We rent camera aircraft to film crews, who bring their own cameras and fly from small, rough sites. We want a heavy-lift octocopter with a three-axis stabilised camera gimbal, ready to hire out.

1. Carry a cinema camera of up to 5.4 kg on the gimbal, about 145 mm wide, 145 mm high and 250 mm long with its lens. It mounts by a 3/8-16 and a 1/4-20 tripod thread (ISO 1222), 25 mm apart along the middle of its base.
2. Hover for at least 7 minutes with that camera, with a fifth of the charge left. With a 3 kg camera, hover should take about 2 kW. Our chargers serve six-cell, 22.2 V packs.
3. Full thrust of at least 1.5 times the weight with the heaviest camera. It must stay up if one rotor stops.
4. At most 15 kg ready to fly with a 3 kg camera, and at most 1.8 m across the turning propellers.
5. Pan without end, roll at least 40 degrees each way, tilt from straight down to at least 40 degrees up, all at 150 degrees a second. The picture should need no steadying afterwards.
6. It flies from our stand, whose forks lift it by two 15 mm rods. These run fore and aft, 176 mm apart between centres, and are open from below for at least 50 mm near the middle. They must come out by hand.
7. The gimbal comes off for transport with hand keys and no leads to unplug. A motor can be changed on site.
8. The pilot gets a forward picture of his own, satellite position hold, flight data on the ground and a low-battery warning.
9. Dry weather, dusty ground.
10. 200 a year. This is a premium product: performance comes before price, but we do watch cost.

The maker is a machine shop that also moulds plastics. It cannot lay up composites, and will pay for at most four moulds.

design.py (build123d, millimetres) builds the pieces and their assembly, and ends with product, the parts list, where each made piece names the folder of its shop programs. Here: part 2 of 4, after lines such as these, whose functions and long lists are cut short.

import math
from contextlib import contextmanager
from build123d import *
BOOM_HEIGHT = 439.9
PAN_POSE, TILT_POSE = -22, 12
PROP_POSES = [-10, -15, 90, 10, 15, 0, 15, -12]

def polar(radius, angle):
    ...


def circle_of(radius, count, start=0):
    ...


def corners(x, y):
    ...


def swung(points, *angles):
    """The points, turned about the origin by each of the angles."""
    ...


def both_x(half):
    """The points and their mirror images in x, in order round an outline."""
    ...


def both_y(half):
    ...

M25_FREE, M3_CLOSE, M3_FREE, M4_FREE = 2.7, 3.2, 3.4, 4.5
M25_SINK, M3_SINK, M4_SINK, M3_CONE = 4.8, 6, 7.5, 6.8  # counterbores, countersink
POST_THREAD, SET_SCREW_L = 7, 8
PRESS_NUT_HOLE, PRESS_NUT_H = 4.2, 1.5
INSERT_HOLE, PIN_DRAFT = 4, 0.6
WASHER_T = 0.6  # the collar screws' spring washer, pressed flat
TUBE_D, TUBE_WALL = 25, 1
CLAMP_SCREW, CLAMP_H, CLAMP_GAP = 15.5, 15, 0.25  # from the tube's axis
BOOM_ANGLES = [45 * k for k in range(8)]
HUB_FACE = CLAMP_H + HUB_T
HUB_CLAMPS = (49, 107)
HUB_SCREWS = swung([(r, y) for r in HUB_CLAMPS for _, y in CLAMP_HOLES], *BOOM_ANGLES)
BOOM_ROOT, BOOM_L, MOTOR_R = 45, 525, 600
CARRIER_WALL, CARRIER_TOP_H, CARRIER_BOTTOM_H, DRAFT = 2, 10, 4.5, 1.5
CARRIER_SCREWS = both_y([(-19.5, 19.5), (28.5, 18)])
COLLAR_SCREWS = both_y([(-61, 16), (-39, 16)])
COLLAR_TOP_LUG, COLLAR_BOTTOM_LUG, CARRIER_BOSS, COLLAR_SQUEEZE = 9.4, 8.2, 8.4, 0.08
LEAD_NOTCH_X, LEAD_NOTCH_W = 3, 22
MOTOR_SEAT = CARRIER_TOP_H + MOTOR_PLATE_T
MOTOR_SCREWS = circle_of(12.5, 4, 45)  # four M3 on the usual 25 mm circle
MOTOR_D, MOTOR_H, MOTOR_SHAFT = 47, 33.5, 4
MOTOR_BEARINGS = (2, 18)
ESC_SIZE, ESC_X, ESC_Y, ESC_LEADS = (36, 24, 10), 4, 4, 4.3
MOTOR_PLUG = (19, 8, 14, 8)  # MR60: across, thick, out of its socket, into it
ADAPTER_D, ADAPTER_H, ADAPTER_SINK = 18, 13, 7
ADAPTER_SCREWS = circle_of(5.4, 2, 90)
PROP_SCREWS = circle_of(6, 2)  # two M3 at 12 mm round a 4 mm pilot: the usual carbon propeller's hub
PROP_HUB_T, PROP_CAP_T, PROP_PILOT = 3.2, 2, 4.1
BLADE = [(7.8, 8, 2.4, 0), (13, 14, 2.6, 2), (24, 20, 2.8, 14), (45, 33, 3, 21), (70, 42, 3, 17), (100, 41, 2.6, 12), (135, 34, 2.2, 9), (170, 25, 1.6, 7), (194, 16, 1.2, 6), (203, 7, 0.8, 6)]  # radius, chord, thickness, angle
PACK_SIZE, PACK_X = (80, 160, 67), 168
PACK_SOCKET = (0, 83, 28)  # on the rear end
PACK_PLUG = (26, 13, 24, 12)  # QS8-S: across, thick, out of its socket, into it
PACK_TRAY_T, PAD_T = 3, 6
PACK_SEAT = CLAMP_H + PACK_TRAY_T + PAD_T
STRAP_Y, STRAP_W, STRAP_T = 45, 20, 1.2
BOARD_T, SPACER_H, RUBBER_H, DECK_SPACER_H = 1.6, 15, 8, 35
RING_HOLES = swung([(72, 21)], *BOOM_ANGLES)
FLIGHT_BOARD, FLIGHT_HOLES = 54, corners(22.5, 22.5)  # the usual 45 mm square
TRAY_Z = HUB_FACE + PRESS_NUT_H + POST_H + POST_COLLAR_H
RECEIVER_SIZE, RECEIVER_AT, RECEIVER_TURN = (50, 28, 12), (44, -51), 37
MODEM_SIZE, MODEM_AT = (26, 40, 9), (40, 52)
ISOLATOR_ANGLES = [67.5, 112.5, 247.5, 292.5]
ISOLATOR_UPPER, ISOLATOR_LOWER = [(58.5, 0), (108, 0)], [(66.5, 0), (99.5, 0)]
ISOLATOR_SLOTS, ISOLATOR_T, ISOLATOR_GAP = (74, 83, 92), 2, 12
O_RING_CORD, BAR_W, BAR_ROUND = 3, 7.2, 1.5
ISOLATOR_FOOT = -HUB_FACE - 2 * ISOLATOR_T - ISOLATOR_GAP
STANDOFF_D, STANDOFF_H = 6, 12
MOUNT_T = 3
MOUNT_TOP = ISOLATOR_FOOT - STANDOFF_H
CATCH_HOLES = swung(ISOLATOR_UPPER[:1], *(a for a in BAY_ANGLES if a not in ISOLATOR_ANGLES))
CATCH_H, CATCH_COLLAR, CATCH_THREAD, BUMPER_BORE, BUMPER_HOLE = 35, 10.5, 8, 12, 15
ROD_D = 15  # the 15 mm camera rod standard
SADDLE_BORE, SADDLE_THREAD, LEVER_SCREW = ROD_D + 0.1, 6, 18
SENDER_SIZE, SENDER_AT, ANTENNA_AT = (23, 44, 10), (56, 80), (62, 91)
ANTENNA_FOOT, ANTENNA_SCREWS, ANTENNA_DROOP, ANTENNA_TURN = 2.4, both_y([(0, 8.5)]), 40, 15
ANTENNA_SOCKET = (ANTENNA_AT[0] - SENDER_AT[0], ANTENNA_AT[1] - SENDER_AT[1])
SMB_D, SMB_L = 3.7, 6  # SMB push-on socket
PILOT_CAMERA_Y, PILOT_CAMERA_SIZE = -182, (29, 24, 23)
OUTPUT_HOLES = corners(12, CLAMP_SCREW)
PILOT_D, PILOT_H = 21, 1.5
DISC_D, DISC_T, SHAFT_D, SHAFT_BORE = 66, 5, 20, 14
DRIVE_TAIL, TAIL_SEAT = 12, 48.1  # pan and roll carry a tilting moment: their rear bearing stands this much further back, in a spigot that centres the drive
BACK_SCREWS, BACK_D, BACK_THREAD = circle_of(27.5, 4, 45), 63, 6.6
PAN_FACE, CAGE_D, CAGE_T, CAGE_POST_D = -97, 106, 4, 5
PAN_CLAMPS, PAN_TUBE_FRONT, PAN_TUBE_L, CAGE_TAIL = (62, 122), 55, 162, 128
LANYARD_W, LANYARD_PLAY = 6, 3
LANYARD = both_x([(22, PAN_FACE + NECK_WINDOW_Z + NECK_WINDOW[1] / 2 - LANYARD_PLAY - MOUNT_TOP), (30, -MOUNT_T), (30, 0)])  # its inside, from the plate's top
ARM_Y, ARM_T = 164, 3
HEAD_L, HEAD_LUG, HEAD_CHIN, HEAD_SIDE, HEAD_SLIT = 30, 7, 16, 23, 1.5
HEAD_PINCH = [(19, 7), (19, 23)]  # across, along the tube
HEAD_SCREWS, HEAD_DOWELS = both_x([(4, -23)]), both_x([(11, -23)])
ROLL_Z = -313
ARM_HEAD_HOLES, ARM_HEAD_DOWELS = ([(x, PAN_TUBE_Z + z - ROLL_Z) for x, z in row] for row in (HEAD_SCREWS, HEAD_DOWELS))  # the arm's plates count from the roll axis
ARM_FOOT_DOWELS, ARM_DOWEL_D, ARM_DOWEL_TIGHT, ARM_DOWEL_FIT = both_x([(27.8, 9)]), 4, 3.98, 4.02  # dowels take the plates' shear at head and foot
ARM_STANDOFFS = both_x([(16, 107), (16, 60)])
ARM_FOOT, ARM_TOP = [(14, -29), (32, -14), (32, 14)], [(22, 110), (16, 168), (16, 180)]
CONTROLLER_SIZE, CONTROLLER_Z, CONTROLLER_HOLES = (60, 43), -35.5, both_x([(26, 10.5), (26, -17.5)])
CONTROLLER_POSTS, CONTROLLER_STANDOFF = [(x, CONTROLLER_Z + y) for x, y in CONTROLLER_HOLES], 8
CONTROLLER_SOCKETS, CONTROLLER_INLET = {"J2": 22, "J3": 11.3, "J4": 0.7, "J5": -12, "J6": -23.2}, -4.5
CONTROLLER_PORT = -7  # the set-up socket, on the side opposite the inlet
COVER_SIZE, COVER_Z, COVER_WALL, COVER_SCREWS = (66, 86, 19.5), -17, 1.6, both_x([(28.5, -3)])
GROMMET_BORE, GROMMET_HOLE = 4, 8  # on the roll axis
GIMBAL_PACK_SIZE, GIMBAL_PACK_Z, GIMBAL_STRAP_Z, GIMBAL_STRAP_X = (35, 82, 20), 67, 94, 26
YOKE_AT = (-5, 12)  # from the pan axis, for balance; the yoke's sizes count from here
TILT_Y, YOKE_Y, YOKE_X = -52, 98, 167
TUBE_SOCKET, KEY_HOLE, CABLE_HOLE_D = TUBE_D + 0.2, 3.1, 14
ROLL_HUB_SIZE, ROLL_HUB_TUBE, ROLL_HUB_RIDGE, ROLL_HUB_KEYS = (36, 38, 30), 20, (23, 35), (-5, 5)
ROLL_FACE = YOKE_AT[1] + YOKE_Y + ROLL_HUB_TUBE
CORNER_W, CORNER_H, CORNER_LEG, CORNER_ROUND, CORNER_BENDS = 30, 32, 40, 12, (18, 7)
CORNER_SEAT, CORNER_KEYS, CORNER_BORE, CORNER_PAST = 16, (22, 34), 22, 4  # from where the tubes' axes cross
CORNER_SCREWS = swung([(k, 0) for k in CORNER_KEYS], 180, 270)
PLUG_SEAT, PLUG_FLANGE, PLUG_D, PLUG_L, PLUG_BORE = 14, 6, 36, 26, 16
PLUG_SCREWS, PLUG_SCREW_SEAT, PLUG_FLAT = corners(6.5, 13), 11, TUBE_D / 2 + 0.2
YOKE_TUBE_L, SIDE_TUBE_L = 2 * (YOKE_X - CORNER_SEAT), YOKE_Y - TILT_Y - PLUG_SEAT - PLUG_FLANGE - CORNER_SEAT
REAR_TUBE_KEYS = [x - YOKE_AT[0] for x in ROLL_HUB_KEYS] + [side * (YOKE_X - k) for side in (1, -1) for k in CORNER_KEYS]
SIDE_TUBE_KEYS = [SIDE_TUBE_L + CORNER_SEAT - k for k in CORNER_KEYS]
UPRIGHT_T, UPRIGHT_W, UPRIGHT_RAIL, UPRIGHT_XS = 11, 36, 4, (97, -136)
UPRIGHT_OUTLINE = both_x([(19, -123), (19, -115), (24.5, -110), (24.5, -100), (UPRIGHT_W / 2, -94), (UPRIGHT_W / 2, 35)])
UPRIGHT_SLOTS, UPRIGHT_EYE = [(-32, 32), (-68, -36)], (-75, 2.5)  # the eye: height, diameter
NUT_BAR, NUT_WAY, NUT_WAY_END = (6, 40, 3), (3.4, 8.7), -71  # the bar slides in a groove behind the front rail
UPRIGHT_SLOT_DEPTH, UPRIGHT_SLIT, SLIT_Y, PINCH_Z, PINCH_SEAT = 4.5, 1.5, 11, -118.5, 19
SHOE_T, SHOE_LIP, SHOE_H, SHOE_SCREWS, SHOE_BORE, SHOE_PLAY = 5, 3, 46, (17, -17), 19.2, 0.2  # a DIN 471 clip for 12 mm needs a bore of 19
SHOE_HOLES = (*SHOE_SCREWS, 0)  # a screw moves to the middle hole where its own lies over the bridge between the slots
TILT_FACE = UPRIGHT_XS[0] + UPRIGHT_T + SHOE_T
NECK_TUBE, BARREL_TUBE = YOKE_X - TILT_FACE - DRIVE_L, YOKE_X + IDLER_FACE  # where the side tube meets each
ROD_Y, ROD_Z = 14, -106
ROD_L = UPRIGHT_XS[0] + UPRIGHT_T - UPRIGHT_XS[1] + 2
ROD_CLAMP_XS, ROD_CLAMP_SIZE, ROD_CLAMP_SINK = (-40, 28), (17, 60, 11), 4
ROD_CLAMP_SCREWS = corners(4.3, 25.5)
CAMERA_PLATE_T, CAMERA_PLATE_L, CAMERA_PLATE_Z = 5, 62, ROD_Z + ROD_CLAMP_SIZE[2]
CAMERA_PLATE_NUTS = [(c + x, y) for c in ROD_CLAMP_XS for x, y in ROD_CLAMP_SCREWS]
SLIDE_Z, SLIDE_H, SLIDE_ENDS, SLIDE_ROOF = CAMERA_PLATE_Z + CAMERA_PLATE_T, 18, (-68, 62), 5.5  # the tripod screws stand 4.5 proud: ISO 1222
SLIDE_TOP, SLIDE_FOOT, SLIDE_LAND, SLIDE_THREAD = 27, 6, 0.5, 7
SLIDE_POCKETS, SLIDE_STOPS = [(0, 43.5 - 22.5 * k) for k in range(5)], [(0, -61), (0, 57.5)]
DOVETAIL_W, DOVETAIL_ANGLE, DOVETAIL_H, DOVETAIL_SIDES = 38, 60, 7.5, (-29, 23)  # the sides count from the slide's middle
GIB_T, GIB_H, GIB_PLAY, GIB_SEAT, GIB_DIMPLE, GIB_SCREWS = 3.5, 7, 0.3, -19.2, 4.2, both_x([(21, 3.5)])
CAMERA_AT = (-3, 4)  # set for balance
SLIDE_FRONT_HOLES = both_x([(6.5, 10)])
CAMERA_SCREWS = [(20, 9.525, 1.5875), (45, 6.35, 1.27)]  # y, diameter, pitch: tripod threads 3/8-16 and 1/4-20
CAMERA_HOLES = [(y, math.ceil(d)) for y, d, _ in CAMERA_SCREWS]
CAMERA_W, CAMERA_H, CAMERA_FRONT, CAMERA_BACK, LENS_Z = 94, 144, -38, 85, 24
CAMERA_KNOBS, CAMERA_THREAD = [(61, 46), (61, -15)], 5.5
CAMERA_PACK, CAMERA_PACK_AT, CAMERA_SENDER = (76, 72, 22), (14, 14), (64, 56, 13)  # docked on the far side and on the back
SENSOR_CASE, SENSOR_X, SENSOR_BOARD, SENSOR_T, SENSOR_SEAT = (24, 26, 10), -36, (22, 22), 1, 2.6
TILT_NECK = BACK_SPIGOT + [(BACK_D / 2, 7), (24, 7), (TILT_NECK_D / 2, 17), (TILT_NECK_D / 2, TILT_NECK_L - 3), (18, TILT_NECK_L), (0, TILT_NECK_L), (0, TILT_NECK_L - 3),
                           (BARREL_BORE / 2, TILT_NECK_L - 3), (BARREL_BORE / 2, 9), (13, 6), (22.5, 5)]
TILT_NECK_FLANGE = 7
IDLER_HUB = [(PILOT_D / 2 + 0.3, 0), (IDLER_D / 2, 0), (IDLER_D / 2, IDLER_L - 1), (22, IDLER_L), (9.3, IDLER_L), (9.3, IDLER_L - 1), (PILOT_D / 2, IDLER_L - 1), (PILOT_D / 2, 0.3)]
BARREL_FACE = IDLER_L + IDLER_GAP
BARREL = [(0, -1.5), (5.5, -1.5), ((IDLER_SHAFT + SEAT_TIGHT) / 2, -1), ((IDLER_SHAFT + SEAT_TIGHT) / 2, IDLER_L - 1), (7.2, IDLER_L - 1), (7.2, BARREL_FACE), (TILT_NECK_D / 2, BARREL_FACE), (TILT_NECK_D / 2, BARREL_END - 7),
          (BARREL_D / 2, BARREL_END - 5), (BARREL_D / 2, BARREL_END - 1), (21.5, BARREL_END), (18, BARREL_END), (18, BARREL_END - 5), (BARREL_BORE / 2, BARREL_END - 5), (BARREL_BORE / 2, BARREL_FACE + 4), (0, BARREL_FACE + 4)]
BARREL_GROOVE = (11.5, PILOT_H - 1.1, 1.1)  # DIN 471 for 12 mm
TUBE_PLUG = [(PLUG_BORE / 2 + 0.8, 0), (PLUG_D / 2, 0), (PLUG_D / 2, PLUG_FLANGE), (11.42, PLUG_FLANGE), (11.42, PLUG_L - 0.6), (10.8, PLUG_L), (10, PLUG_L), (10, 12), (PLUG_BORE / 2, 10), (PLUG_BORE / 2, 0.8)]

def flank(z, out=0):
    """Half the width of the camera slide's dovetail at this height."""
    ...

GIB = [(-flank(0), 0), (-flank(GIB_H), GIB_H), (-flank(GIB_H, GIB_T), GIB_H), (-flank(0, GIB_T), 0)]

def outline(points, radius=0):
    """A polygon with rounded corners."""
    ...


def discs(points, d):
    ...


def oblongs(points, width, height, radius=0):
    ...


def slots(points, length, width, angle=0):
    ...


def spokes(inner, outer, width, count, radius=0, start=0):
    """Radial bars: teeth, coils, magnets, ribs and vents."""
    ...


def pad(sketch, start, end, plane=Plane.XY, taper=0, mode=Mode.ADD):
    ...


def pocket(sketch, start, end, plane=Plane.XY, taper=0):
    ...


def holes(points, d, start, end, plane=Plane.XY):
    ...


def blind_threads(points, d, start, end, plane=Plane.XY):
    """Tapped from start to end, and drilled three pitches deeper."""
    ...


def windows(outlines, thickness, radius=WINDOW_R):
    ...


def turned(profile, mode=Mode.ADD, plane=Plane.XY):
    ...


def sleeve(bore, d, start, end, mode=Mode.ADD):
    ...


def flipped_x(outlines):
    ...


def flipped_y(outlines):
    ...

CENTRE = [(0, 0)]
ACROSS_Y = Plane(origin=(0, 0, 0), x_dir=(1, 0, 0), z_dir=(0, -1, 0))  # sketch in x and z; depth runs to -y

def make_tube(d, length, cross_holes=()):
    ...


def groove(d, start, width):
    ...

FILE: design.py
def make_arm_head():
    """A slit collar on the pan tube, with a tongue between the arm's plates."""
    cheek = (HEAD_L - STANDOFF_H) / 2
    with BuildPart() as head:
        pad(outline([(-16, -30), (16, -30), (16, -15), (HEAD_SIDE, -10), (HEAD_SIDE, HEAD_LUG), (13.5, HEAD_LUG), (7, 15), (-8, 15), (-16, 7)]), 0, HEAD_L)
        fillet([head.edges().filter_by(Axis.Z).sort_by_distance(corner)[0] for corner in ((16, -15, 0), (13.5, HEAD_LUG, 0))], 5.5)
        holes(CENTRE, TUBE_D, 0, HEAD_L)
        for start in (0, HEAD_L - cheek):
            pocket(outline(both_x([(30, -HEAD_CHIN), (30, -40)])), start, start + cheek)
        pocket(outline(both_y([(0, HEAD_SLIT / 2), (30, HEAD_SLIT / 2)])), 0, HEAD_L)
        holes(HEAD_SCREWS, 3, 0, HEAD_L)
        holes(HEAD_DOWELS, ARM_DOWEL_TIGHT, 0, HEAD_L)
        holes(HEAD_PINCH, M3_FREE, -HEAD_LUG, 0, ACROSS_Y)
        holes(HEAD_PINCH, 3, 0, HEAD_CHIN, ACROSS_Y)
    return head.part


def cross_brace(bottom, top, wide, narrow):
    """Four windows that leave an X between two rails."""
    middle = bottom + (top - bottom) * wide / (wide + narrow)
    return [[(-wide + 2, bottom), (wide - 2, bottom), (0, middle - 4)], [(-narrow + 2, top), (narrow - 2, top), (0, middle + 4)]] + flipped_x([[(wide + 1, bottom + 3), (narrow + 1, top - 3), (2, middle)]])


def make_arm_front_plate():
    with BuildPart() as plate:
        pad(outline(both_x(ARM_FOOT + [(22, 34)] + ARM_TOP), 3), 0, ARM_T)
        windows(cross_brace(112, 168, 16, 10.5) + cross_brace(65, 102, 15, 15), ARM_T, 1.2)
        windows([both_x([(14, 32), (14, 55)])], ARM_T)
        holes(CENTRE, TAIL_SEAT, 0, ARM_T)
        holes(ARM_HEAD_HOLES + ARM_STANDOFFS + BACK_SCREWS, M3_CLOSE, 0, ARM_T)
        holes(ARM_HEAD_DOWELS + ARM_FOOT_DOWELS, ARM_DOWEL_FIT, 0, ARM_T)
    return plate.part


def make_arm_rear_plate():
    half, bottom, top = COVER_SIZE[0] / 2, COVER_Z - COVER_SIZE[1] / 2, COVER_Z + COVER_SIZE[1] / 2
    with BuildPart() as plate:
        pad(outline(both_x([(half, bottom), (half, top + 1), (22, 34), (22, 79), (34.5, 79), (34.5, 110)] + ARM_TOP), 3), 0, ARM_T)
        windows(cross_brace(112, 168, 16, 10.5), ARM_T, 1.2)
        holes(CENTRE, GROMMET_HOLE, 0, ARM_T)
        pocket(oblongs([(-6, 0)], 12, 4), 0, ARM_T)  # the plugs pass the window, and their cables slip through here into the split grommet
        windows([both_y([(-23.5, 8), (-9, 8)]), both_x([(13, -16), (13, -50)]), both_x([(14, 40), (14, 54)]), [(-9, 101), (9, 101), (0, 84)]], ARM_T)
        holes(ARM_HEAD_DOWELS + ARM_FOOT_DOWELS, ARM_DOWEL_FIT, 0, ARM_T)
        pocket(oblongs(both_x([(GIMBAL_STRAP_X + 2, GIMBAL_STRAP_Z)]), 4, 22, 1.2), 0, ARM_T)
        holes(ARM_HEAD_HOLES + ARM_STANDOFFS + BACK_SCREWS + COVER_SCREWS, M3_CLOSE, 0, ARM_T)
        holes(CONTROLLER_POSTS, PRESS_NUT_HOLE, 0, ARM_T)
    return plate.part


def make_roll_spacer():
    """Lies between the arm's plates, so that both take the roll drive's moment; open at the top for the cables."""
    with BuildPart() as spacer:
        pad(outline(both_x(ARM_FOOT + [(21, 26)]), 3), 0, STANDOFF_H)
        holes(CENTRE, TAIL_SEAT, 0, STANDOFF_H)
        pocket(outline(both_x([(15, 0), (15, 30)])), 0, STANDOFF_H)
        fillet(spacer.edges().filter_by(Axis.Z).filter_by(lambda e: abs(e.center().X) < 16 and e.center().Y > 0), 2.5)
        holes(BACK_SCREWS, M3_CLOSE, 0, STANDOFF_H)
        holes(COVER_SCREWS, 3, 0, STANDOFF_H)
        holes(ARM_FOOT_DOWELS, ARM_DOWEL_TIGHT, 0, STANDOFF_H)
    return spacer.part


def make_gimbal_board():
    with BuildPart() as board:
        pad(oblongs(CENTRE, *CONTROLLER_SIZE, 1), 0, BOARD_T)
        holes(CONTROLLER_HOLES, M3_CLOSE, 0, BOARD_T)
    return board.part


def make_controller_cover():
    width, height, depth = COVER_SIZE
    with BuildPart() as cover:
        pad(oblongs([(0, COVER_Z)], width, height, 3), 0, depth)
        fillet(cover.edges().group_by(Axis.Z)[-1], 2)
        pocket(oblongs([(0, COVER_Z)], width - 2 * COVER_WALL, height - 2 * COVER_WALL, 1.4), 0, depth - COVER_WALL)
        pad(oblongs(COVER_SCREWS, 7, 7, 1.5), 0, depth - COVER_WALL)
        holes(COVER_SCREWS, M3_FREE, 0, depth)
        pocket(slots([(x, CONTROLLER_Z - 6) for x in range(-18, 19, 6)], 22, 2, 90), depth - COVER_WALL, depth)  # vents
        pocket(oblongs([(width / 2, CONTROLLER_Z + CONTROLLER_INLET)], 6, 15), 0, depth - 4)  # for the battery's plug
        pocket(oblongs([(-width / 2, CONTROLLER_Z + CONTROLLER_PORT)], 6, 11), 5, depth - 6)  # for the set-up lead
        pocket(oblongs([(24, COVER_Z + height / 2)], 9, 6), 0, 8)  # for the pan loom
    return cover.part


def make_gimbal_battery_pad():
    with BuildPart() as foam:
        pad(oblongs(CENTRE, 24, GIMBAL_PACK_SIZE[1] - 4, 3), 0, PAD_T)
    return foam.part


# ---------------------------------------------------------------- yoke
def make_roll_hub():
    """Centres in the roll shaft's recess, and carries the rear tube along x."""
    width, height, seat = ROLL_HUB_SIZE
    with BuildPart() as hub:
        pad(oblongs(CENTRE, width, height, 2), 0, seat)
        pad(oblongs(CENTRE, width, ROLL_HUB_RIDGE[0]), seat, ROLL_HUB_RIDGE[1])
        pad(discs(CENTRE, PILOT_D - 0.04), 0, -PILOT_H)
        chamfer(hub.edges().group_by(Axis.Z)[0], 0.3)
        holes([(0, ROLL_HUB_TUBE)], TUBE_SOCKET, -width, width, Plane.YZ)
        holes(CENTRE, CABLE_HOLE_D, -PILOT_H, ROLL_HUB_TUBE)
        holes(OUTPUT_HOLES, M3_CLOSE, 0, seat)
        holes([(x, ROLL_HUB_TUBE) for x in ROLL_HUB_KEYS], 3, -height, height, ACROSS_Y)
    return hub.part


def make_yoke_rear_tube():
    with BuildPart() as tube:
        sleeve(TUBE_D - 2 * TUBE_WALL, TUBE_D, -YOKE_TUBE_L / 2, YOKE_TUBE_L / 2)
        holes([(0, -YOKE_AT[0])], CABLE_HOLE_D, 0, TUBE_D, Plane.YZ)
        holes([(0, z) for z in REAR_TUBE_KEYS], KEY_HOLE, -TUBE_D, TUBE_D, ACROSS_Y)
    return tube.part


def make_yoke_side_tube():
    return make_tube(TUBE_D, SIDE_TUBE_L, SIDE_TUBE_KEYS)


def make_yoke_corner():
    """An elbow with its legs toward -x and -y; the cables pass inside."""
    half, leg = CORNER_W / 2, CORNER_LEG
    with BuildPart() as corner:
        pad(outline([(-leg, -half), (-half, -half), (-half, -leg), (half, -leg), (half, half), (-leg, half)]), -CORNER_H / 2, CORNER_H / 2)
        for at, radius in zip((half, -half), CORNER_BENDS):
            fillet(corner.edges().filter_by(Axis.Z).sort_by_distance((at, at, 0))[0], radius)
        fillet([e for e in corner.edges() if abs(e.center().Z) > 1 and min(e.center().X, e.center().Y) > 1 - leg], CORNER_ROUND)
        for plane in (Plane.YZ, Plane.ZX):
            holes(CENTRE, TUBE_SOCKET, -leg, -CORNER_SEAT, plane)
            holes(CENTRE, CORNER_BORE, -CORNER_SEAT, CORNER_PAST, plane)
        holes(CORNER_SCREWS, 3, -CORNER_H, CORNER_H)
    return corner.part


def make_tube_plug():
    with BuildPart() as plug:
        turned(TUBE_PLUG)
        pocket(oblongs(both_x([(TUBE_D / 2 + 5, 0)]), 10, PLUG_D), 0, PLUG_FLANGE)
        holes(PLUG_SCREWS, 3, 0, PLUG_FLANGE)
    return plug.part


def plug_seat(at, start):
    """A flat for the tube plug on the +y side, and its four screws from the other."""
    screws = [(y, at + x) for x, y in PLUG_SCREWS]
    pocket(outline(both_x([(BACK_D, start), (BACK_D, at + PLUG_FLAT)])), -PLUG_SEAT, -BACK_D, ACROSS_Y)
    holes(screws, M3_FREE, -PLUG_SEAT, PLUG_SCREW_SEAT, ACROSS_Y)
    holes(screws, M3_SINK, PLUG_SCREW_SEAT, BACK_D, ACROSS_Y)


def make_tilt_neck():
    with BuildPart() as neck:
        turned(TILT_NECK)
        plug_seat(NECK_TUBE, TILT_NECK_FLANGE)
        holes([(0, NECK_TUBE)], SHAFT_BORE, 0, -PLUG_SEAT, ACROSS_Y)
        holes(BACK_SCREWS, M3_FREE, 0, TILT_NECK_FLANGE)
    return neck.part


def make_idler_barrel():
    with BuildPart() as barrel:
        turned(BARREL)
        groove(*BARREL_GROOVE)
        plug_seat(BARREL_TUBE, BARREL_FACE)
    return barrel.part


def make_idler_hub():
    with BuildPart() as hub:
        turned(IDLER_HUB)
        blind_threads(OUTPUT_HOLES, 3, 0, 7)
    return hub.part


# ---------------------------------------------------------------- cradle
def make_shoe():
    """Carries an upright between two lips; z = 0 is the face that the upright lies on, and the tall lip is at +x."""
    half = UPRIGHT_W / 2
    with BuildPart() as shoe:
        pad(oblongs(CENTRE, UPRIGHT_W + 2 * SHOE_LIP, SHOE_H, 1.5), -SHOE_T, UPRIGHT_T)
        pocket(outline(both_y([(-half - SHOE_PLAY, SHOE_H), (half, SHOE_H)])), 0, UPRIGHT_T)
        pocket(outline(both_y([(-UPRIGHT_W, SHOE_H), (0, SHOE_H)])), SHOE_LIP, UPRIGHT_T)
        pad(discs(CENTRE, PILOT_D - 0.06), -SHOE_T, -SHOE_T - PILOT_H)
        holes(CENTRE, SHOE_BORE, -SHOE_T - PILOT_H, 0)
        with Locations(*OUTPUT_HOLES):
            Cylinder(M3_FREE / 2, SHOE_T, align=(Align.CENTER, Align.CENTER, Align.MAX), mode=Mode.SUBTRACT)
            Cone(0, M3_CONE / 2, M3_CONE / 2, align=(Align.CENTER, Align.CENTER, Align.MAX), mode=Mode.SUBTRACT)
        holes([(y, UPRIGHT_T / 2) for y in SHOE_HOLES], M3_FREE, half, half + SHOE_LIP, Plane.YZ)
    return shoe.part


def make_upright():
    inside = UPRIGHT_W / 2 - UPRIGHT_RAIL
    pinch = [(PINCH_Z, UPRIGHT_T / 2)]
    with BuildPart() as upright:
        pad(outline(UPRIGHT_OUTLINE, 2.5), 0, UPRIGHT_T)
        windows([corners(inside, 16)] + flipped_y([[(-inside, 19), (-5, 19), (2, 31), (-inside, 31)], [(-1, 19), (inside, 19), (inside, 31), (6, 31)]])
                + [[(-inside, top), (inside - 2, top), (-inside, top - 26)] for top in (-35, -66)] + [[(inside, top - 2), (inside, top - 28), (2 - inside, top - 28)] for top in (-35, -66)], UPRIGHT_T, 2.2)
        holes(both_x([(ROD_Y, ROD_Z)]), ROD_D, 0, UPRIGHT_T)
        pocket(oblongs(both_x([(SLIT_Y, PINCH_Z)]), UPRIGHT_SLIT, 16), 0, UPRIGHT_T)
        for low, high in UPRIGHT_SLOTS:
            pocket(slots([((low + high) / 2, UPRIGHT_T / 2)], high - low, M3_FREE), -UPRIGHT_W / 2, UPRIGHT_SLOT_DEPTH - UPRIGHT_W / 2, Plane.YZ)
        holes([(UPRIGHT_EYE[0], UPRIGHT_T / 2)], UPRIGHT_EYE[1], -UPRIGHT_W / 2, -inside, Plane.YZ)
        pocket(slots([(NUT_WAY[0] / 2 - inside, 0)], -2 * NUT_WAY_END, NUT_WAY[0], 90), 0, NUT_WAY[1])
        holes(pinch, M3_FREE, -PINCH_SEAT, SLIT_Y, Plane.YZ)
        holes(pinch, 3, SLIT_Y, UPRIGHT_W, Plane.YZ)
    return upright.part


def make_nut_bar():
    with BuildPart() as bar:
        pad(oblongs(CENTRE, *NUT_BAR[:2]), 0, NUT_BAR[2])
        holes([(0, y) for y in SHOE_HOLES], 3, 0, NUT_BAR[2])
    return bar.part


def make_cradle_rod():
    return make_tube(ROD_D, ROD_L)


def make_rod_clamp():
    width, length, height = ROD_CLAMP_SIZE
    screws = [(y, width / 2 + x) for x, y in ROD_CLAMP_SCREWS]
    with BuildPart() as clamp:
        pad(outline(both_x([(length / 2, 2 * CLAMP_GAP), (length / 2, height)]), 0.8), 0, width)
        holes(both_x([(ROD_Y, 0)]), ROD_D, 0, width)
        holes(CENTRE, 8, 0, width)  # way for the sensor's lead
        holes(screws, M3_FREE, 0, -height, ACROSS_Y)
        holes(screws, M3_SINK, ROD_CLAMP_SINK - height, -height, ACROSS_Y)
    return clamp.part


def make_camera_plate():
    """The dovetail way for the camera slide, with room for the gib on its -x side."""
    middle, end, floor = CAMERA_AT[0], CAMERA_PLATE_L / 2, CAMERA_PLATE_T
    way = [(flank(0), 0), (flank(DOVETAIL_H), DOVETAIL_H), (-flank(DOVETAIL_H, GIB_T + GIB_PLAY), DOVETAIL_H), (-flank(0, GIB_T + GIB_PLAY), 0)]
    with BuildPart() as plate:
        pad(outline(both_y([(ROD_CLAMP_XS[0] - 10, end), (ROD_CLAMP_XS[1] + 10, end)]), 3), 0, floor)
        pad(outline(both_y([(middle + x, end) for x in DOVETAIL_SIDES])), floor, floor + DOVETAIL_H)
        pocket(outline([(middle + x, floor + z) for x, z in way]), -end, end, ACROSS_Y)
        pocket(oblongs([(middle, 0)], 26, 30, 5), 0, floor)
        holes([(y, floor + z) for y, z in GIB_SCREWS], 4, middle + DOVETAIL_SIDES[0], middle, Plane.YZ)
        holes(CAMERA_PLATE_NUTS, PRESS_NUT_HOLE, 0, floor)
    return plate.part


def make_gib():
    """Two set screws press it on the slide; their tips keep it in its place."""
    with BuildPart() as gib:
        pad(outline(GIB), -CAMERA_PLATE_L / 2, CAMERA_PLATE_L / 2, ACROSS_Y)
        holes(GIB_SCREWS, GIB_DIMPLE, DOVETAIL_SIDES[0], GIB_SEAT, Plane.YZ)
    return gib.part


def make_camera_slide():
    front, back = SLIDE_ENDS
    with BuildPart() as slide:
        pad(outline(both_x([(flank(SLIDE_LAND), 0), (flank(SLIDE_LAND), SLIDE_LAND), (flank(SLIDE_FOOT), SLIDE_FOOT), (SLIDE_TOP / 2, SLIDE_FOOT), (SLIDE_TOP / 2, SLIDE_H)])), -front, -back, ACROSS_Y)
        pocket(oblongs(SLIDE_POCKETS, 23, 19, 4.5), 0, SLIDE_H - SLIDE_ROOF)
        for y, d in CAMERA_HOLES:
            holes([(0, y)], d, 0, SLIDE_H)
        blind_threads(SLIDE_STOPS, 3, 0, SLIDE_THREAD)
        blind_threads(SLIDE_FRONT_HOLES, 4, -front, -front - 8, ACROSS_Y)  # M4, for a lens support
    return slide.part


def make_sensor_case():
    length, width, height = SENSOR_CASE
    with BuildPart() as case:
        pad(oblongs(CENTRE, length, width, 1), 0, height)
        pocket(outline(both_x([(9.5, 1.4), (9.5, SENSOR_SEAT), (11.3, SENSOR_SEAT), (11.3, height - 1.4)])), 1.5 - length / 2, length / 2, Plane.YZ)
        pocket(oblongs([(0, 5.5)], 8, 3.5, 1), 10, width / 2, ACROSS_Y)  # the lamp shows here
    return case.part


def make_sensor_board():
    with BuildPart() as board:
        pad(oblongs(CENTRE, *SENSOR_BOARD, 1), 0, SENSOR_T)
    return board.part


# ---------------------------------------------------------------- bought units
def make_motor_base():
    with BuildPart() as base:
        turned([(4.5, 0), (21, 0), (23, 2), (23, 5), (21.5, 5), (21.5, 4), (7.5, 4), (7.5, 8), (6.5, 8), (6.5, 22), (4.5, 22), (4.5, 18), (3.6, 18), (3.6, 6), (4.5, 6)])
        holes(MOTOR_SCREWS, 3, 0, 4)
        pocket(spokes(15.5, 20, 9, 8, 2), 0, 4)
        pocket(spokes(21, 24, 4, 20), 2.5, 5)  # air gets in through the notched rim
    return base.part


def wound_stator(bore, yoke, d, height, teeth, tooth, coil):
    """Yoke, teeth with their shoes, and a coil round each tooth."""
    with BuildPart() as stator:
        sleeve(d - 2.4, d, 0, height)
        pocket(spokes(d / 2 - 2, d / 2 + 1, 1.8, teeth, start=180 / teeth), 0, height)
        sleeve(bore, yoke, 0, height)
        pad(spokes(yoke / 2 - 1, d / 2 - 0.8, tooth, teeth), 0, height)
        pad(spokes(yoke / 2 + 0.8, d / 2 - 1.8, coil, teeth), -2, height + 2)
    return stator.part


def magnet_ring(d, inside, height, poles, width):
    with BuildPart() as ring:
        sleeve(d - 3, d, 0, height)
        pad(spokes(inside / 2, d / 2 - 1.2, width, poles), 0.5, height - 0.5)
    return ring.part


def make_motor_stator():
    return wound_stator(13, 20, 40, 13, 12, 2.6, 5.2)


def make_motor_ring():
    return magnet_ring(MOTOR_D, 40.8, 17.5, 14, 7)


def make_motor_cap():
    with BuildPart() as cap:
        turned([(0, 0.5), (2, 0.5), (2, 1.35), (1.6, 1.35), (1.6, 2), (2, 2), (2, 22), (2.8, 22), (2.8, 24), (8, 25), (8, 28.5), (12, 28.5), (21.5, 24), (21.5, 23), (MOTOR_D / 2, 23), (MOTOR_D / 2, 24.5),
                (19, 28), (11, 31.5), (9, MOTOR_H), (MOTOR_SHAFT / 2, MOTOR_H), (MOTOR_SHAFT / 2, 50.5), (1.6, 51), (0, 51)])
        holes(circle_of(15, 6), 6, 24, MOTOR_H)
        holes(ADAPTER_SCREWS, 2.5, MOTOR_H, MOTOR_H - 7)
    return cap.part


def make_ring(bore, d, width):
    """Bearing rings, ring magnets and washers."""
    with BuildPart() as ring:
        sleeve(bore, d, 0, width)
        chamfer(ring.edges().filter_by(GeomType.CIRCLE), 0.2)
    return ring.part


def make_propeller(hand):
    with BuildPart() as propeller:
        for turn in (0, 180):
            for radius, chord, thick, angle in BLADE:
                with BuildSketch(Plane.YZ.rotated((0, 0, turn)).offset(radius)):
                    with Locations((0, PROP_HUB_T / 2)):
                        Ellipse(chord / 2, thick / 2, rotation=hand * angle)
            loft()
        pad(discs(CENTRE, ADAPTER_D + 1), 0, PROP_HUB_T)
        holes(CENTRE, PROP_PILOT, 0, PROP_HUB_T)
        holes(PROP_SCREWS, M3_CLOSE, 0, PROP_HUB_T)
    return propeller.part


def plug_face(size, at=(0, 0)):
    return oblongs([at], size[0] - 1.6, size[1] - 1.6, 1)


def make_plug(size):
    across, thick, out, into = size
    with BuildPart() as plug:
        pad(oblongs(CENTRE, across, thick, 1.5), 0, out)
        chamfer(plug.edges().group_by(Axis.Z)[-1], 0.6)
        pad(plug_face(size), 0, -into)
    return plug.part

def make_speed_controller():
    length, width, height = ESC_SIZE
    with BuildPart() as unit:
        pad(oblongs(CENTRE, length, width, 2), 0, height)
        pocket(oblongs([(0, y) for y in range(-9, 10, 3)], length - 8, 1.5), height - 1.2, height)
        pocket(plug_face(MOTOR_PLUG, (LEAD_NOTCH_X - ESC_X, ESC_LEADS)), width / 2, width / 2 - MOTOR_PLUG[3], ACROSS_Y)
    return unit.part


def make_flight_pack():
    width, length, height = PACK_SIZE
    with BuildPart() as pack:
        pad(oblongs([(0, height / 2)], width, height, 3), -length / 2, length / 2, ACROSS_Y)
        for end in (1, -1):  # the cells show through the ends of the shrink sleeve
            pocket(oblongs([(0, height / 2)], width - 10, height - 8, 16), end * length / 2, end * (length / 2 - 1.5), ACROSS_Y)
        pad(oblongs([PACK_SOCKET[::2]], 30, 17, 2), 2 - length / 2, -PACK_SOCKET[1], ACROSS_Y)
        pocket(plug_face(PACK_PLUG, PACK_SOCKET[::2]), -PACK_SOCKET[1], PACK_PLUG[3] - PACK_SOCKET[1], ACROSS_Y)
        pocket(oblongs([(0, 48)], 18.5, 4.5), 1.5 - length / 2, 7 - length / 2, ACROSS_Y)  # JST XH 7, for the charger's balance lead
    return pack.part


def strap(loop, width):
    with BuildSketch(mode=Mode.PRIVATE) as band:
        add(outline(loop))
        offset(amount=STRAP_T)
        add(outline(loop), mode=Mode.SUBTRACT)
    pad(band.sketch, -width / 2, width / 2, ACROSS_Y)


def make_pack_strap():
    half, top = PACK_SIZE[0] / 2, PACK_SIZE[2]
    with BuildPart() as band:
        strap(both_x([(half, -PAD_T - PACK_TRAY_T), (half, top - 1.7), (half - 1.7, top)]), STRAP_W)
        pad(oblongs([(0, 40)], STRAP_W + 5, 12, 2), -half - 0.5, -half - 5, Plane.YZ)  # buckle
    return band.part


def make_gimbal_strap():
    with BuildPart() as band:
        strap(both_x([(GIMBAL_STRAP_X, -ARM_T), (GIMBAL_STRAP_X, 0), (GIMBAL_PACK_SIZE[0] / 2, PAD_T + GIMBAL_PACK_SIZE[2])]), 16)
    return band.part


def make_case(size, radius=2):
    """A bought module in a plain case."""
    with BuildPart() as case:
        pad(oblongs(CENTRE, *size[:2], radius), 0, size[2])
        chamfer(case.edges().group_by(Axis.Z)[-1], 0.8)
    return case.part


def make_satellite_receiver():
    with BuildPart() as puck:
        turned([(0, 0), (24, 0), (29, 4), (29, 7.5), (26, 10), (14, 12), (0, 12)])
    return puck.part


def make_gimbal_receiver():
    with BuildPart() as unit:
        pad(oblongs(CENTRE, 22, 40, 2), 0, 8)
        pad(discs([(15, 4)], 7), 10, 37, Plane.YZ, taper=2)
    return unit.part


def make_video_transmitter():
    with BuildPart() as unit:
        add(make_case(SENDER_SIZE))
        pad(discs([ANTENNA_SOCKET], SMB_D), 0, -SMB_L)
    return unit.part


def make_rod_antenna():
    """One rigid moulding; its flange clocks it away from the gimbal."""
    bend, (out, drop) = -6, polar(1, -ANTENNA_DROOP)
    with BuildPart() as antenna:
        pad(slots(CENTRE, 25, 10, 90), 0, -ANTENNA_FOOT)
        pad(discs(CENTRE, 8), 0, bend)
        with Locations((0, 0, bend)):
            Sphere(4.4)
        turned([(0, 0), (3, 0), (3, 63), (2, 65), (0, 65)], plane=Plane((0, 0, bend), z_dir=(*polar(out, ANTENNA_TURN), drop)))
        holes(CENTRE, SMB_D, 0, MOUNT_T - SMB_L - 0.5)
        holes(ANTENNA_SCREWS, M3_CLOSE, 0, -ANTENNA_FOOT)
    return antenna.part


def make_pilot_camera():
    """Drawn about the boom's axis, with a saddle on top."""
    width, depth, height = PILOT_CAMERA_SIZE
    middle = -TUBE_D / 2 - height / 2
    with BuildPart() as camera:
        pad(oblongs([(0, middle + 1.5)], width, height + 3, 2), -depth / 2, depth / 2, ACROSS_Y)
        holes(CENTRE, TUBE_D, -depth / 2, depth / 2, ACROSS_Y)
        pad(discs([(0, middle)], 14), depth / 2, depth / 2 + 9, ACROSS_Y)
        holes([(0, middle)], 9, depth / 2 + 7.5, depth / 2 + 9, ACROSS_Y)
    return camera.part


def make_camera_tie():
    width, _, height = PILOT_CAMERA_SIZE
    with BuildPart() as tie:
        for more, mode in ((1, Mode.ADD), (0, Mode.SUBTRACT)):
            r, half, low = TUBE_D / 2 + more, width / 2 + more, -TUBE_D / 2 - height - more
            with BuildSketch(ACROSS_Y):
                with BuildLine():
                    Polyline((r, 0), (half, -10), (half, low), (-half, low), (-half, -10), (-r, 0))
                    ThreePointArc((-r, 0), (0, r), (r, 0))
                make_face()
            extrude(amount=1.8, both=True, mode=mode)
    return tie.part


def sunk_screws(points, face, plane=Plane.XY):
    """A bought unit's own screws, with their heads in counterbores."""
    holes(points, M3_SINK, face, face - 2, plane)
    pad(discs(points, 5), face - 2, face - 0.2, plane)
    pocket(Sketch([Pos(*p) * outline(circle_of(1.4, 6)).face() for p in points]), face, face - 1.5, plane)


def make_camera_body():
    half, top, front = CAMERA_W / 2, CAMERA_H / 2, -CAMERA_FRONT
    with BuildPart() as body:
        pad(outline(both_x([(half - 4, -top), (half, 6 - top), (half, top - 5), (half - 5, top)]), 2), front, -CAMERA_BACK, ACROSS_Y)
        pad(outline([(half - 1, -50), (53, -41), (74, -41), (74, 44), (66, 57), (half - 1, 67)], 2), front - 2, -58, ACROSS_Y)  # media module
        for y in (-22, -6, 10, 26):  # gills
            pocket(outline([(50, 62.5), (64, 55.5), (68, 49), (74, 56), (54, 70)]), -y, -y - 7, ACROSS_Y)
        pocket(oblongs([(12, 0)], 78, 68, 4), 73, 74, Plane.YZ)  # side door
        holes([(64, 15), (64, 5)], 5.5, front - 2, front - 7, ACROSS_Y)  # microphone jacks
        pocket(oblongs([(x, -39) for x in range(-20, 21, 8)], 5.5, 45, 1), front, front - 4, ACROSS_Y)  # air inlet
        turned([(0, -4), (13, -4), (13, 2), (11.5, 3.5), (8, 3.5), (7, 2.5), (4, 4.5), (0, 5)], plane=ACROSS_Y.shift_origin((0, 0, -39)).offset(front))
        pad(oblongs(both_x([(33, -38)]), 16, 46, 1), front, front + 1, ACROSS_Y)
        sunk_screws(both_x([(31, -37), (31, -56)]), front + 1, ACROSS_Y)
        pocket(oblongs(both_x([(33, -29), (33, -46)]), 16, 0.8), front + 1, front + 0.4, ACROSS_Y)  # seams of the cheeks
        pocket(oblongs([(0, -62.5)], CAMERA_W, 0.8), front, front - 0.6, ACROSS_Y)  # seam of the base
        pocket(outline([(50, -37), (54, -32), (54, -26), (50.8, -22), (50.8, 58), (50, 58), (50, -22.4), (53.2, -26.4), (53.2, -31.7), (49.4, -36.5)]), front - 2, front - 2.6, ACROSS_Y)  # seam of the module's cover
        pocket(oblongs([(x, 5 - front) for x in range(-35, 36, 10)], 8, 4, 1), top, top - 2)  # vents over the mount
        pocket(slots([(0, y) for y in range(22, 72, 8)], 56, 4), top, top - 3)  # air outlet
        pad(oblongs([(0, -8)], 60, 40, 4), top, top + 1.5)
        holes(corners(10, 10)[2:] + both_x([(10, 2)]), 6.35, top + 1.5, top - 5)
        for y, d, _ in CAMERA_SCREWS:
            holes([(0, y)], d, -top, CAMERA_THREAD - top)
    return body.part


def make_camera_sender():
    with BuildPart() as unit:
        add(make_case(CAMERA_SENDER))
        pad(discs(both_x([(24, 5)]), 7), -CAMERA_SENDER[1] / 2, -CAMERA_SENDER[1] / 2 - 28, ACROSS_Y, taper=2)  # aerials
    return unit.part


def make_camera_knob():
    with BuildPart() as knob:
        turned([(0, 0), (8.5, 0), (8.5, 2.5), (7.5, 3.5), (5.5, 3.5), (5, 2.5), (4, 4), (0, 4.5)])
    return knob.part


def make_lens_mount():
    with BuildPart() as mount:
        pad(oblongs([(0, 3)], 86, 76, 3), 0, 3)
        turned([(27, 3), (37, 3), (37, 10), (41, 11), (41, 21), (39, 23), (27, 23)])  # PL mount, 54 mm throat
        pad(spokes(39, 45, 14, 4, 1.5, 40), 12, 20)
        sunk_screws([(x, y + 3) for x, y in corners(37, 32)], 3)
    return mount.part


def make_lens_barrel():
    with BuildPart() as lens:
        turned([(0, 3), (27, 3), (27, 23), (35, 23), (37, 26), (37, 45), (43.5, 45), (43.5, 55), (36, 55), (36, 63), (34.5, 63), (34.5, 76), (35.5, 76), (35.5, 82), (33, 84), (33, 103),
                (30.5, 103), (25, 94), (25, 90), (0, 90)])
        pad(spokes(43, 45, 1.6, 72), 46, 54)  # focus gear
        pad(spokes(34, 35.6, 2.4, 36), 64, 75)  # iris grip
    return lens.part


def make_lens_ring():
    with BuildPart() as ring:
        turned([(30.5, 103), (34, 103), (34, 109), (33, 110), (31.5, 110), (31.5, 106), (30.5, 106)])
    return ring.part


def make_lens_glass():
    with BuildPart() as glass:
        with BuildSketch(Plane.XZ):
            with BuildLine():
                Polyline((0, 100), (0, 90), (25, 90), (25, 94))
                RadiusArc((0, 100), (25, 94), 56)
            make_face()
        revolve()
    return glass.part


# ---------------------------------------------------------------- standard parts
def key_socket(across, top, depth):
    pocket(outline(circle_of(across / math.sqrt(3), 6)), top, top - depth)


def shank(d, length):
    return [(0, -length), (0.38 * d, -length), (d / 2, 0.12 * d - length)]


def make_screw(name):
    """A socket screw by its name, such as "Cap screw M3x40"."""
    kind, (d, length) = name.split()[0], map(float, name.split("M")[-1].split("x"))
    with BuildPart() as screw:
        if kind == "Cap":
            head, key = {2.5: (4.5, 2), 3: (5.5, 2.5), 4: (7, 3)}[d]
            turned(shank(d, length) + [(d / 2, 0), (head / 2, 0), (head / 2, 0.9 * d), (0.45 * head, d), (0, d)])
            key_socket(key, d, 0.55 * d)
        elif kind == "Button":
            head, high, key = {2.5: (4.7, 1.4, 1.5), 3: (5.7, 1.65, 2), 4: (7.6, 2.2, 2.5)}[d]
            turned(shank(d, length) + [(d / 2, 0), (head / 2, 0), (head / 2, 0.15 * high), (0.42 * head, 0.55 * high), (0.22 * head, high), (0, high)])
            key_socket(key, high, 0.6 * high)
        else:
            turned(shank(d, length) + [(d / 2, -0.62 * d), (1.12 * d, 0), (0, 0)])
            key_socket(2, 0, 1.3)
    return screw.part


def make_pan_screw(d, length, head, high):
    with BuildPart() as screw:
        turned(shank(d, length) + [(d / 2, 0), (head / 2, 0), (head / 2, 0.6 * high), (0.38 * head, high), (0, high)])
        pocket(oblongs(CENTRE, 0.6 * head, 0.8), high / 2, high)
    return screw.part


def make_set_screw():
    with BuildPart() as screw:
        turned(shank(4, SET_SCREW_L) + [(2, 0), (0, 0)])
        key_socket(2, 0, 2.5)
    return screw.part


def make_lever_screw():
    with BuildPart() as screw:
        turned(shank(4, LEVER_SCREW) + [(2, -3), (4, -3), (4, 4), (3.2, 5), (0, 5)])
        pad(outline(both_y([(0, 3.2), (19, 2.2)]), 1.5), 0.5, 4)
    return screw.part


def make_collar_screw():
    with BuildPart() as screw:
        add(make_screw("Cap screw M3x18"))
        pad(discs(CENTRE, 7), 0, -WASHER_T)
    return screw.part


def make_nut(locking=False):
    with BuildPart() as nut:
        pad(outline(circle_of(5.5 / math.sqrt(3), 6)), 0, 2.4)
        if locking:
            pad(discs(CENTRE, 5.2), 2.4, 4, taper=14)
        holes(CENTRE, 3, 0, 4)
    return nut.part


def make_press_nut(shank=0.9, d=6.3):
    with BuildPart() as nut:
        turned([(1.5, -shank), (PRESS_NUT_HOLE / 2, -shank), (PRESS_NUT_HOLE / 2, 0), (d / 2, 0), (d / 2, PRESS_NUT_H), (1.5, PRESS_NUT_H)])
    return nut.part


def make_insert(flanged=False):
    with BuildPart() as insert:
        sleeve(3, INSERT_HOLE, -4, 0)
        if flanged:
            sleeve(3, 5.5, 0, 0.6)
    return insert.part


STUD_L, SPACER_THREAD, RUBBER_THREAD = 5, 8, 5


def make_spacer(height, rubber=False):
    """Tapped M3 below, with an M3 stud on top."""
    with BuildPart() as spacer:
        pad(discs(CENTRE, 8) if rubber else outline(circle_of(5.5 / math.sqrt(3), 6)), 0, height)
        pad(discs(CENTRE, 3), height, height + STUD_L)
        holes(CENTRE, 3, 0, RUBBER_THREAD if rubber else SPACER_THREAD)
    return spacer.part


def make_dowel(d, length):
    with BuildPart() as pin:
        pad(discs(CENTRE, d), 0, length)
        chamfer(pin.edges().filter_by(GeomType.CIRCLE), 0.3)
    return pin.part


def make_circlip(bore, d, thickness, lug=0):
    with BuildPart() as clip:
        sleeve(bore, d, 0, thickness)
        if lug:
            eyes = swung([((bore + lug) / 2, 0)], -20, 20)
            pad(discs(eyes, lug - 0.1), 0, thickness)
            holes(eyes, lug / 2, 0, thickness)
        pocket(oblongs([(d / 2, 0)], d / 2, bore / 8), 0, thickness)
    return clip.part


def make_grommet(bore, hole, d):
    with BuildPart() as grommet:
        sleeve(bore, d, -1.2, ARM_T + 1.2)
        sleeve(hole, d, 0, ARM_T, Mode.SUBTRACT)
    return grommet.part


def make_tube_cap():
    bore = TUBE_D - 2 * TUBE_WALL
    with BuildPart() as cap:
        turned([(0, 0), (9, 0), (9, -8), (10.3, -8), (10.3, 0), (TUBE_D / 2, 0), (TUBE_D / 2, 1), (bore / 2, 2), (0, 2)])
        for z in (-3, -5, -7):
            sleeve(20, bore + 0.04, z, z + 0.8)
    return cap.part


def make_o_ring():
    """As it hangs round the two bars, stretched 3% by the gimbal's weight."""
    with BuildPart() as ring:
        with BuildSketch(mode=Mode.PRIVATE) as loop:
            RectangleRounded(ISOLATOR_GAP + O_RING_CORD, BAR_W + O_RING_CORD, BAR_ROUND + O_RING_CORD / 2)
        path = loop.wire()
        with BuildSketch(Plane(path @ 0, z_dir=path % 0)):
            Circle(O_RING_CORD / 2)
        sweep(path=path)
    return ring.part


def make_lanyard():
    """A loop of webbing, with its buckle on the front leg."""
    (x, low), (edge, under) = LANYARD[:2]
    with BuildPart() as lanyard:
        strap(LANYARD, LANYARD_W)
        pad(oblongs(CENTRE, 10, 10, 2), 0.5, 3.5, Plane((-(x + edge) / 2, 0, (low + under) / 2), (0, 1, 0), (low - under, 0, x - edge)))
    return lanyard.part


# ---------------------------------------------------------------- assembly
# Each copy is entered once, with its place, its body and its step of the order.
# Every screw that enters metal, but for the lever and camera screws, gets low-strength threadlocker, which is not listed as a join
PLACES, BODIES, JOINS, BENCH = {}, {"airframe": []}, [], [[]]
UP, DOWN, RIGHT, LEFT, BACK, FRONT = (0, 0, 1), (0, 0, -1), (1, 0, 0), (-1, 0, 0), (0, 1, 0), (0, -1, 0)
FLIP = Rot(180, 0, 0)


def facing(origin, z_dir, x_dir):
    return Location(Plane(origin, x_dir, z_dir))


def point(frame, *xyz):
    return [round(v, 3) for v in (frame * Pos(*xyz)).position]


def heading(frame, way):
    return [round(v, 6) for v in ((frame * Pos(*way)).position - frame.position).normalized()]


def copy(piece, body, place):
    PLACES.setdefault(piece, []).append(place)
    name = f"{piece}-{len(PLACES[piece])}"
    BODIES.setdefault(body, []).append(name)
    return name


def step(names, way, travel):
    BENCH[-1].append({"put": names, "from": list(way), "travel": travel} if BENCH[-1] else {"put": names})


def put(piece, body, *places, way=UP, travel=40, **joins):
    """Copies that come in along their own `way`; a keyword such as glue="Plate-1" joins them."""
    names, batches = [copy(piece, body, place) for place in places], {}
    for name, place in zip(names, places):
        batches.setdefault(tuple(heading(place, way)), []).append(name)
        JOINS.extend([name, other, kind] for kind, other in joins.items())
    for along, batch in batches.items():
        step(batch, along, travel)
    return names[0] if len(names) == 1 else names


def spots(frame, points, z, under=False):
    return [frame * Pos(x, y, z) * (FLIP if under else Pos()) for x, y in points]


def screws(piece, body, frame, points, z, under=False):
    put(piece, body, *spots(frame, points, z, under), travel=int(piece.split("x")[-1]) + 3)


def wind(piece, body, place, around):
    name = copy(piece, body, place)
    JOINS.extend([name, other, "tie"] for other in around)
    BENCH[-1].append({"put": [name], "in_place": "wound"})


@contextmanager
def aside(name, frame, way=UP, travel=60):
    """A sub-assembly: built on its own, then put in as one."""
    BENCH.append([])
    yield
    steps = BENCH.pop()
    first = not BENCH[-1]
    BENCH[-1].append({"group": name, "steps": steps})
    BENCH[-1].append({"put": [f"@{name}"]} if first else {"put": [f"@{name}"], "from": heading(frame, way), "travel": travel})


def clamp_halves(body, places):
    """One half of the clamp at each place (x along the tube); through screws draw each pair shut on its tube."""
    put("Clamp half", body, *places)


def saddles(body, places):
    put("Clamp half", body, *(p * FLIP for p in places), way=DOWN)


AIR = Pos(0, 0, BOOM_HEIGHT)
BOOMS = [AIR * Rot(0, 0, a) for a in BOOM_ANGLES]
PODS = [boom * Pos(MOTOR_R, 0, 0) for boom in BOOMS]
ROTORS = [AIR * Pos(*polar(MOTOR_R, a), MOTOR_SEAT) * Rot(0, 0, pose) for a, pose in zip(BOOM_ANGLES, PROP_POSES)]
PAN = AIR * Rot(0, 0, PAN_POSE)
ROLL = PAN * Pos(0, 0, ROLL_Z)
YOKE = ROLL * Pos(*YOKE_AT)
ARM = ROLL * facing((0, 0, 0), BACK, LEFT)
LEVEL = YOKE * Pos(0, TILT_Y, 0)
CRADLE = LEVEL * Rot(TILT_POSE, 0, 0)
PAN_DRIVE = PAN * facing((0, 0, PAN_FACE), DOWN, BACK)
ROLL_DRIVE = ROLL * facing((0, ROLL_FACE, 0), BACK, RIGHT)
TILT_DRIVE = LEVEL * facing((TILT_FACE, 0, 0), RIGHT, FRONT)
RECEIVER = AIR * Pos(*RECEIVER_AT, TRAY_Z) * Rot(0, 0, RECEIVER_TURN)
SENSOR = CRADLE * Pos(SENSOR_X, 0, ROD_Z - ROD_CLAMP_SIZE[2] - SENSOR_CASE[2])
GIMBAL_RECEIVER = PAN * Pos(0, sum(PAN_CLAMPS) / 2, PAN_FACE)
ESC_Z = CARRIER_WALL - CARRIER_BOTTOM_H
MOTOR_SOCKET = facing((LEAD_NOTCH_X, ESC_Y - ESC_SIZE[1] / 2, ESC_Z + ESC_LEADS), FRONT, RIGHT)
PACKS = [AIR * Pos(side * PACK_X, 0, PACK_SEAT) for side in (1, -1)]
PACK_OUTLET = facing(PACK_SOCKET, BACK, RIGHT)
MODEM = AIR * Pos(*MODEM_AT, TRAY_Z)


def build_boom(n, boom, pod, rotor):
    a, spin = "airframe", f"rotor {n}"
    bottom = put("Carrier bottom", a, pod * FLIP)
    inserts = spots(pod, CARRIER_SCREWS, -CARRIER_BOTTOM_H, under=True) + spots(pod, COLLAR_SCREWS, -COLLAR_BOTTOM_LUG, under=True)
    put("Flanged insert", a, *inserts, travel=8, press=bottom)  # from below, so that the screws draw them onto their flanges; knurled and heat-set
    drive = put("Speed controller", a, pod * Pos(ESC_X, ESC_Y, ESC_Z), glue=bottom)  # double-sided tape
    put("Boom", a, boom * facing((BOOM_ROOT, 0, 0), RIGHT, UP), way=RIGHT, glue=bottom)
    put("Carrier top", a, pod)  # only screwed, so that the speed controller can be changed; it keeps the bond from peeling
    put("Collar screw", a, *spots(pod, COLLAR_SCREWS, COLLAR_TOP_LUG + WASHER_T), travel=21)
    with aside(f"motor {n}", pod):
        seat = pod * Pos(0, 0, MOTOR_SEAT)
        step([copy("Motor base", a, seat), copy("Motor stator", a, seat * Pos(0, 0, 8)), *(copy("Motor bearing", a, seat * Pos(0, 0, z)) for z in MOTOR_BEARINGS),
              copy("Motor cap", spin, rotor), copy("Motor ring", spin, rotor * Pos(0, 0, 5.5)), copy("Motor clip", spin, rotor * Pos(0, 0, 1.35))], UP, 0)
        put("Motor plate", a, pod * Pos(0, 0, CARRIER_TOP_H), way=DOWN)
        screws("Button screw M3x6", a, pod, MOTOR_SCREWS, CARRIER_TOP_H, under=True)
    screws("Cap screw M3x18", a, pod, CARRIER_SCREWS, MOTOR_SEAT)
    put("Motor plug", a, pod * MOTOR_SOCKET, travel=10, press=drive)  # held by its sprung contacts
    put("Propeller adapter", spin, rotor * Pos(0, 0, MOTOR_H))
    screws("Cap screw M2.5x12", spin, rotor, ADAPTER_SCREWS, MOTOR_H + ADAPTER_H - ADAPTER_SINK)


def build_hub():
    a = "airframe"
    bottom = put("Hub bottom plate", a, AIR * Pos(0, 0, -HUB_FACE))
    put("Press nut", a, *spots(AIR, swung(ISOLATOR_UPPER, *ISOLATOR_ANGLES), -CLAMP_H), travel=5, press=bottom)
    screws("Button screw M4x8", a, AIR, CATCH_HOLES, -CLAMP_H)
    screws("Cap screw M3x40", a, AIR, HUB_SCREWS, -HUB_FACE, under=True)  # they go in first and guide the clamp halves
    seats = [boom * Pos(r, 0, 0) for boom in BOOMS for r in HUB_CLAMPS]
    saddles(a, seats)
    clamp_halves(a, seats)
    with aside("hub top", AIR):
        top = put("Hub top plate", a, AIR * Pos(0, 0, CLAMP_H))
        put("Press nut", a, *spots(AIR, HUB_SCREWS, HUB_FACE), travel=5, press=top)
        put("Nylon spacer", a, *spots(AIR, RING_HOLES, HUB_FACE))
        put("Rubber mount", a, *spots(AIR, FLIGHT_HOLES, HUB_FACE))
        screws("Button screw M3x8", a, AIR, RING_HOLES, CLAMP_H, under=True)
        screws("Button screw M3x6", a, AIR, FLIGHT_HOLES, CLAMP_H, under=True)
    for n, frames in enumerate(zip(BOOMS, PODS, ROTORS), 1):
        with aside(f"boom {n}", frames[0], RIGHT, 80):  # into the slack clamps until flush with the inner one; the motor plate is set level, and the screws are tightened
            build_boom(n, *frames)
        JOINS.extend([f"Boom-{n}", f"Clamp half-{k + half}", "glue"] for k in (2 * n - 1, 2 * n) for half in (0, len(seats)))  # the nylon is primed; the glue keeps the boom from turning when it creeps
    put("Catch post", a, *spots(AIR, CATCH_HOLES, -HUB_FACE - CATCH_H), way=DOWN)  # last, since their collars hide the inner screws; a key holds their own through the bay's window


def build_isolator(frame):
    a, floor = "airframe", ISOLATOR_FOOT + ISOLATOR_T
    put("Isolator bottom plate", a, frame * Pos(0, 0, ISOLATOR_FOOT))
    for side in (1, -1):
        put("Isolator ring", a, *(frame * facing((x + side * (O_RING_CORD / 2 + 0.1), 0, floor + ISOLATOR_GAP / 2), RIGHT, UP) for x in ISOLATOR_SLOTS), way=RIGHT)
    put("Isolator bottom bar", a, frame * Pos(0, 0, floor + ISOLATOR_T) * FLIP, way=RIGHT, travel=50)
    put("Standoff", a, *spots(frame, ISOLATOR_LOWER, MOUNT_TOP), way=DOWN)
    screws("Button screw M3x8", a, frame, ISOLATOR_LOWER, floor + ISOLATOR_T)
    put("Isolator top bar", a, frame * Pos(0, 0, -HUB_FACE - 2 * ISOLATOR_T), way=RIGHT, travel=60)
    put("Isolator top plate", a, frame * Pos(0, 0, -HUB_FACE - ISOLATOR_T))
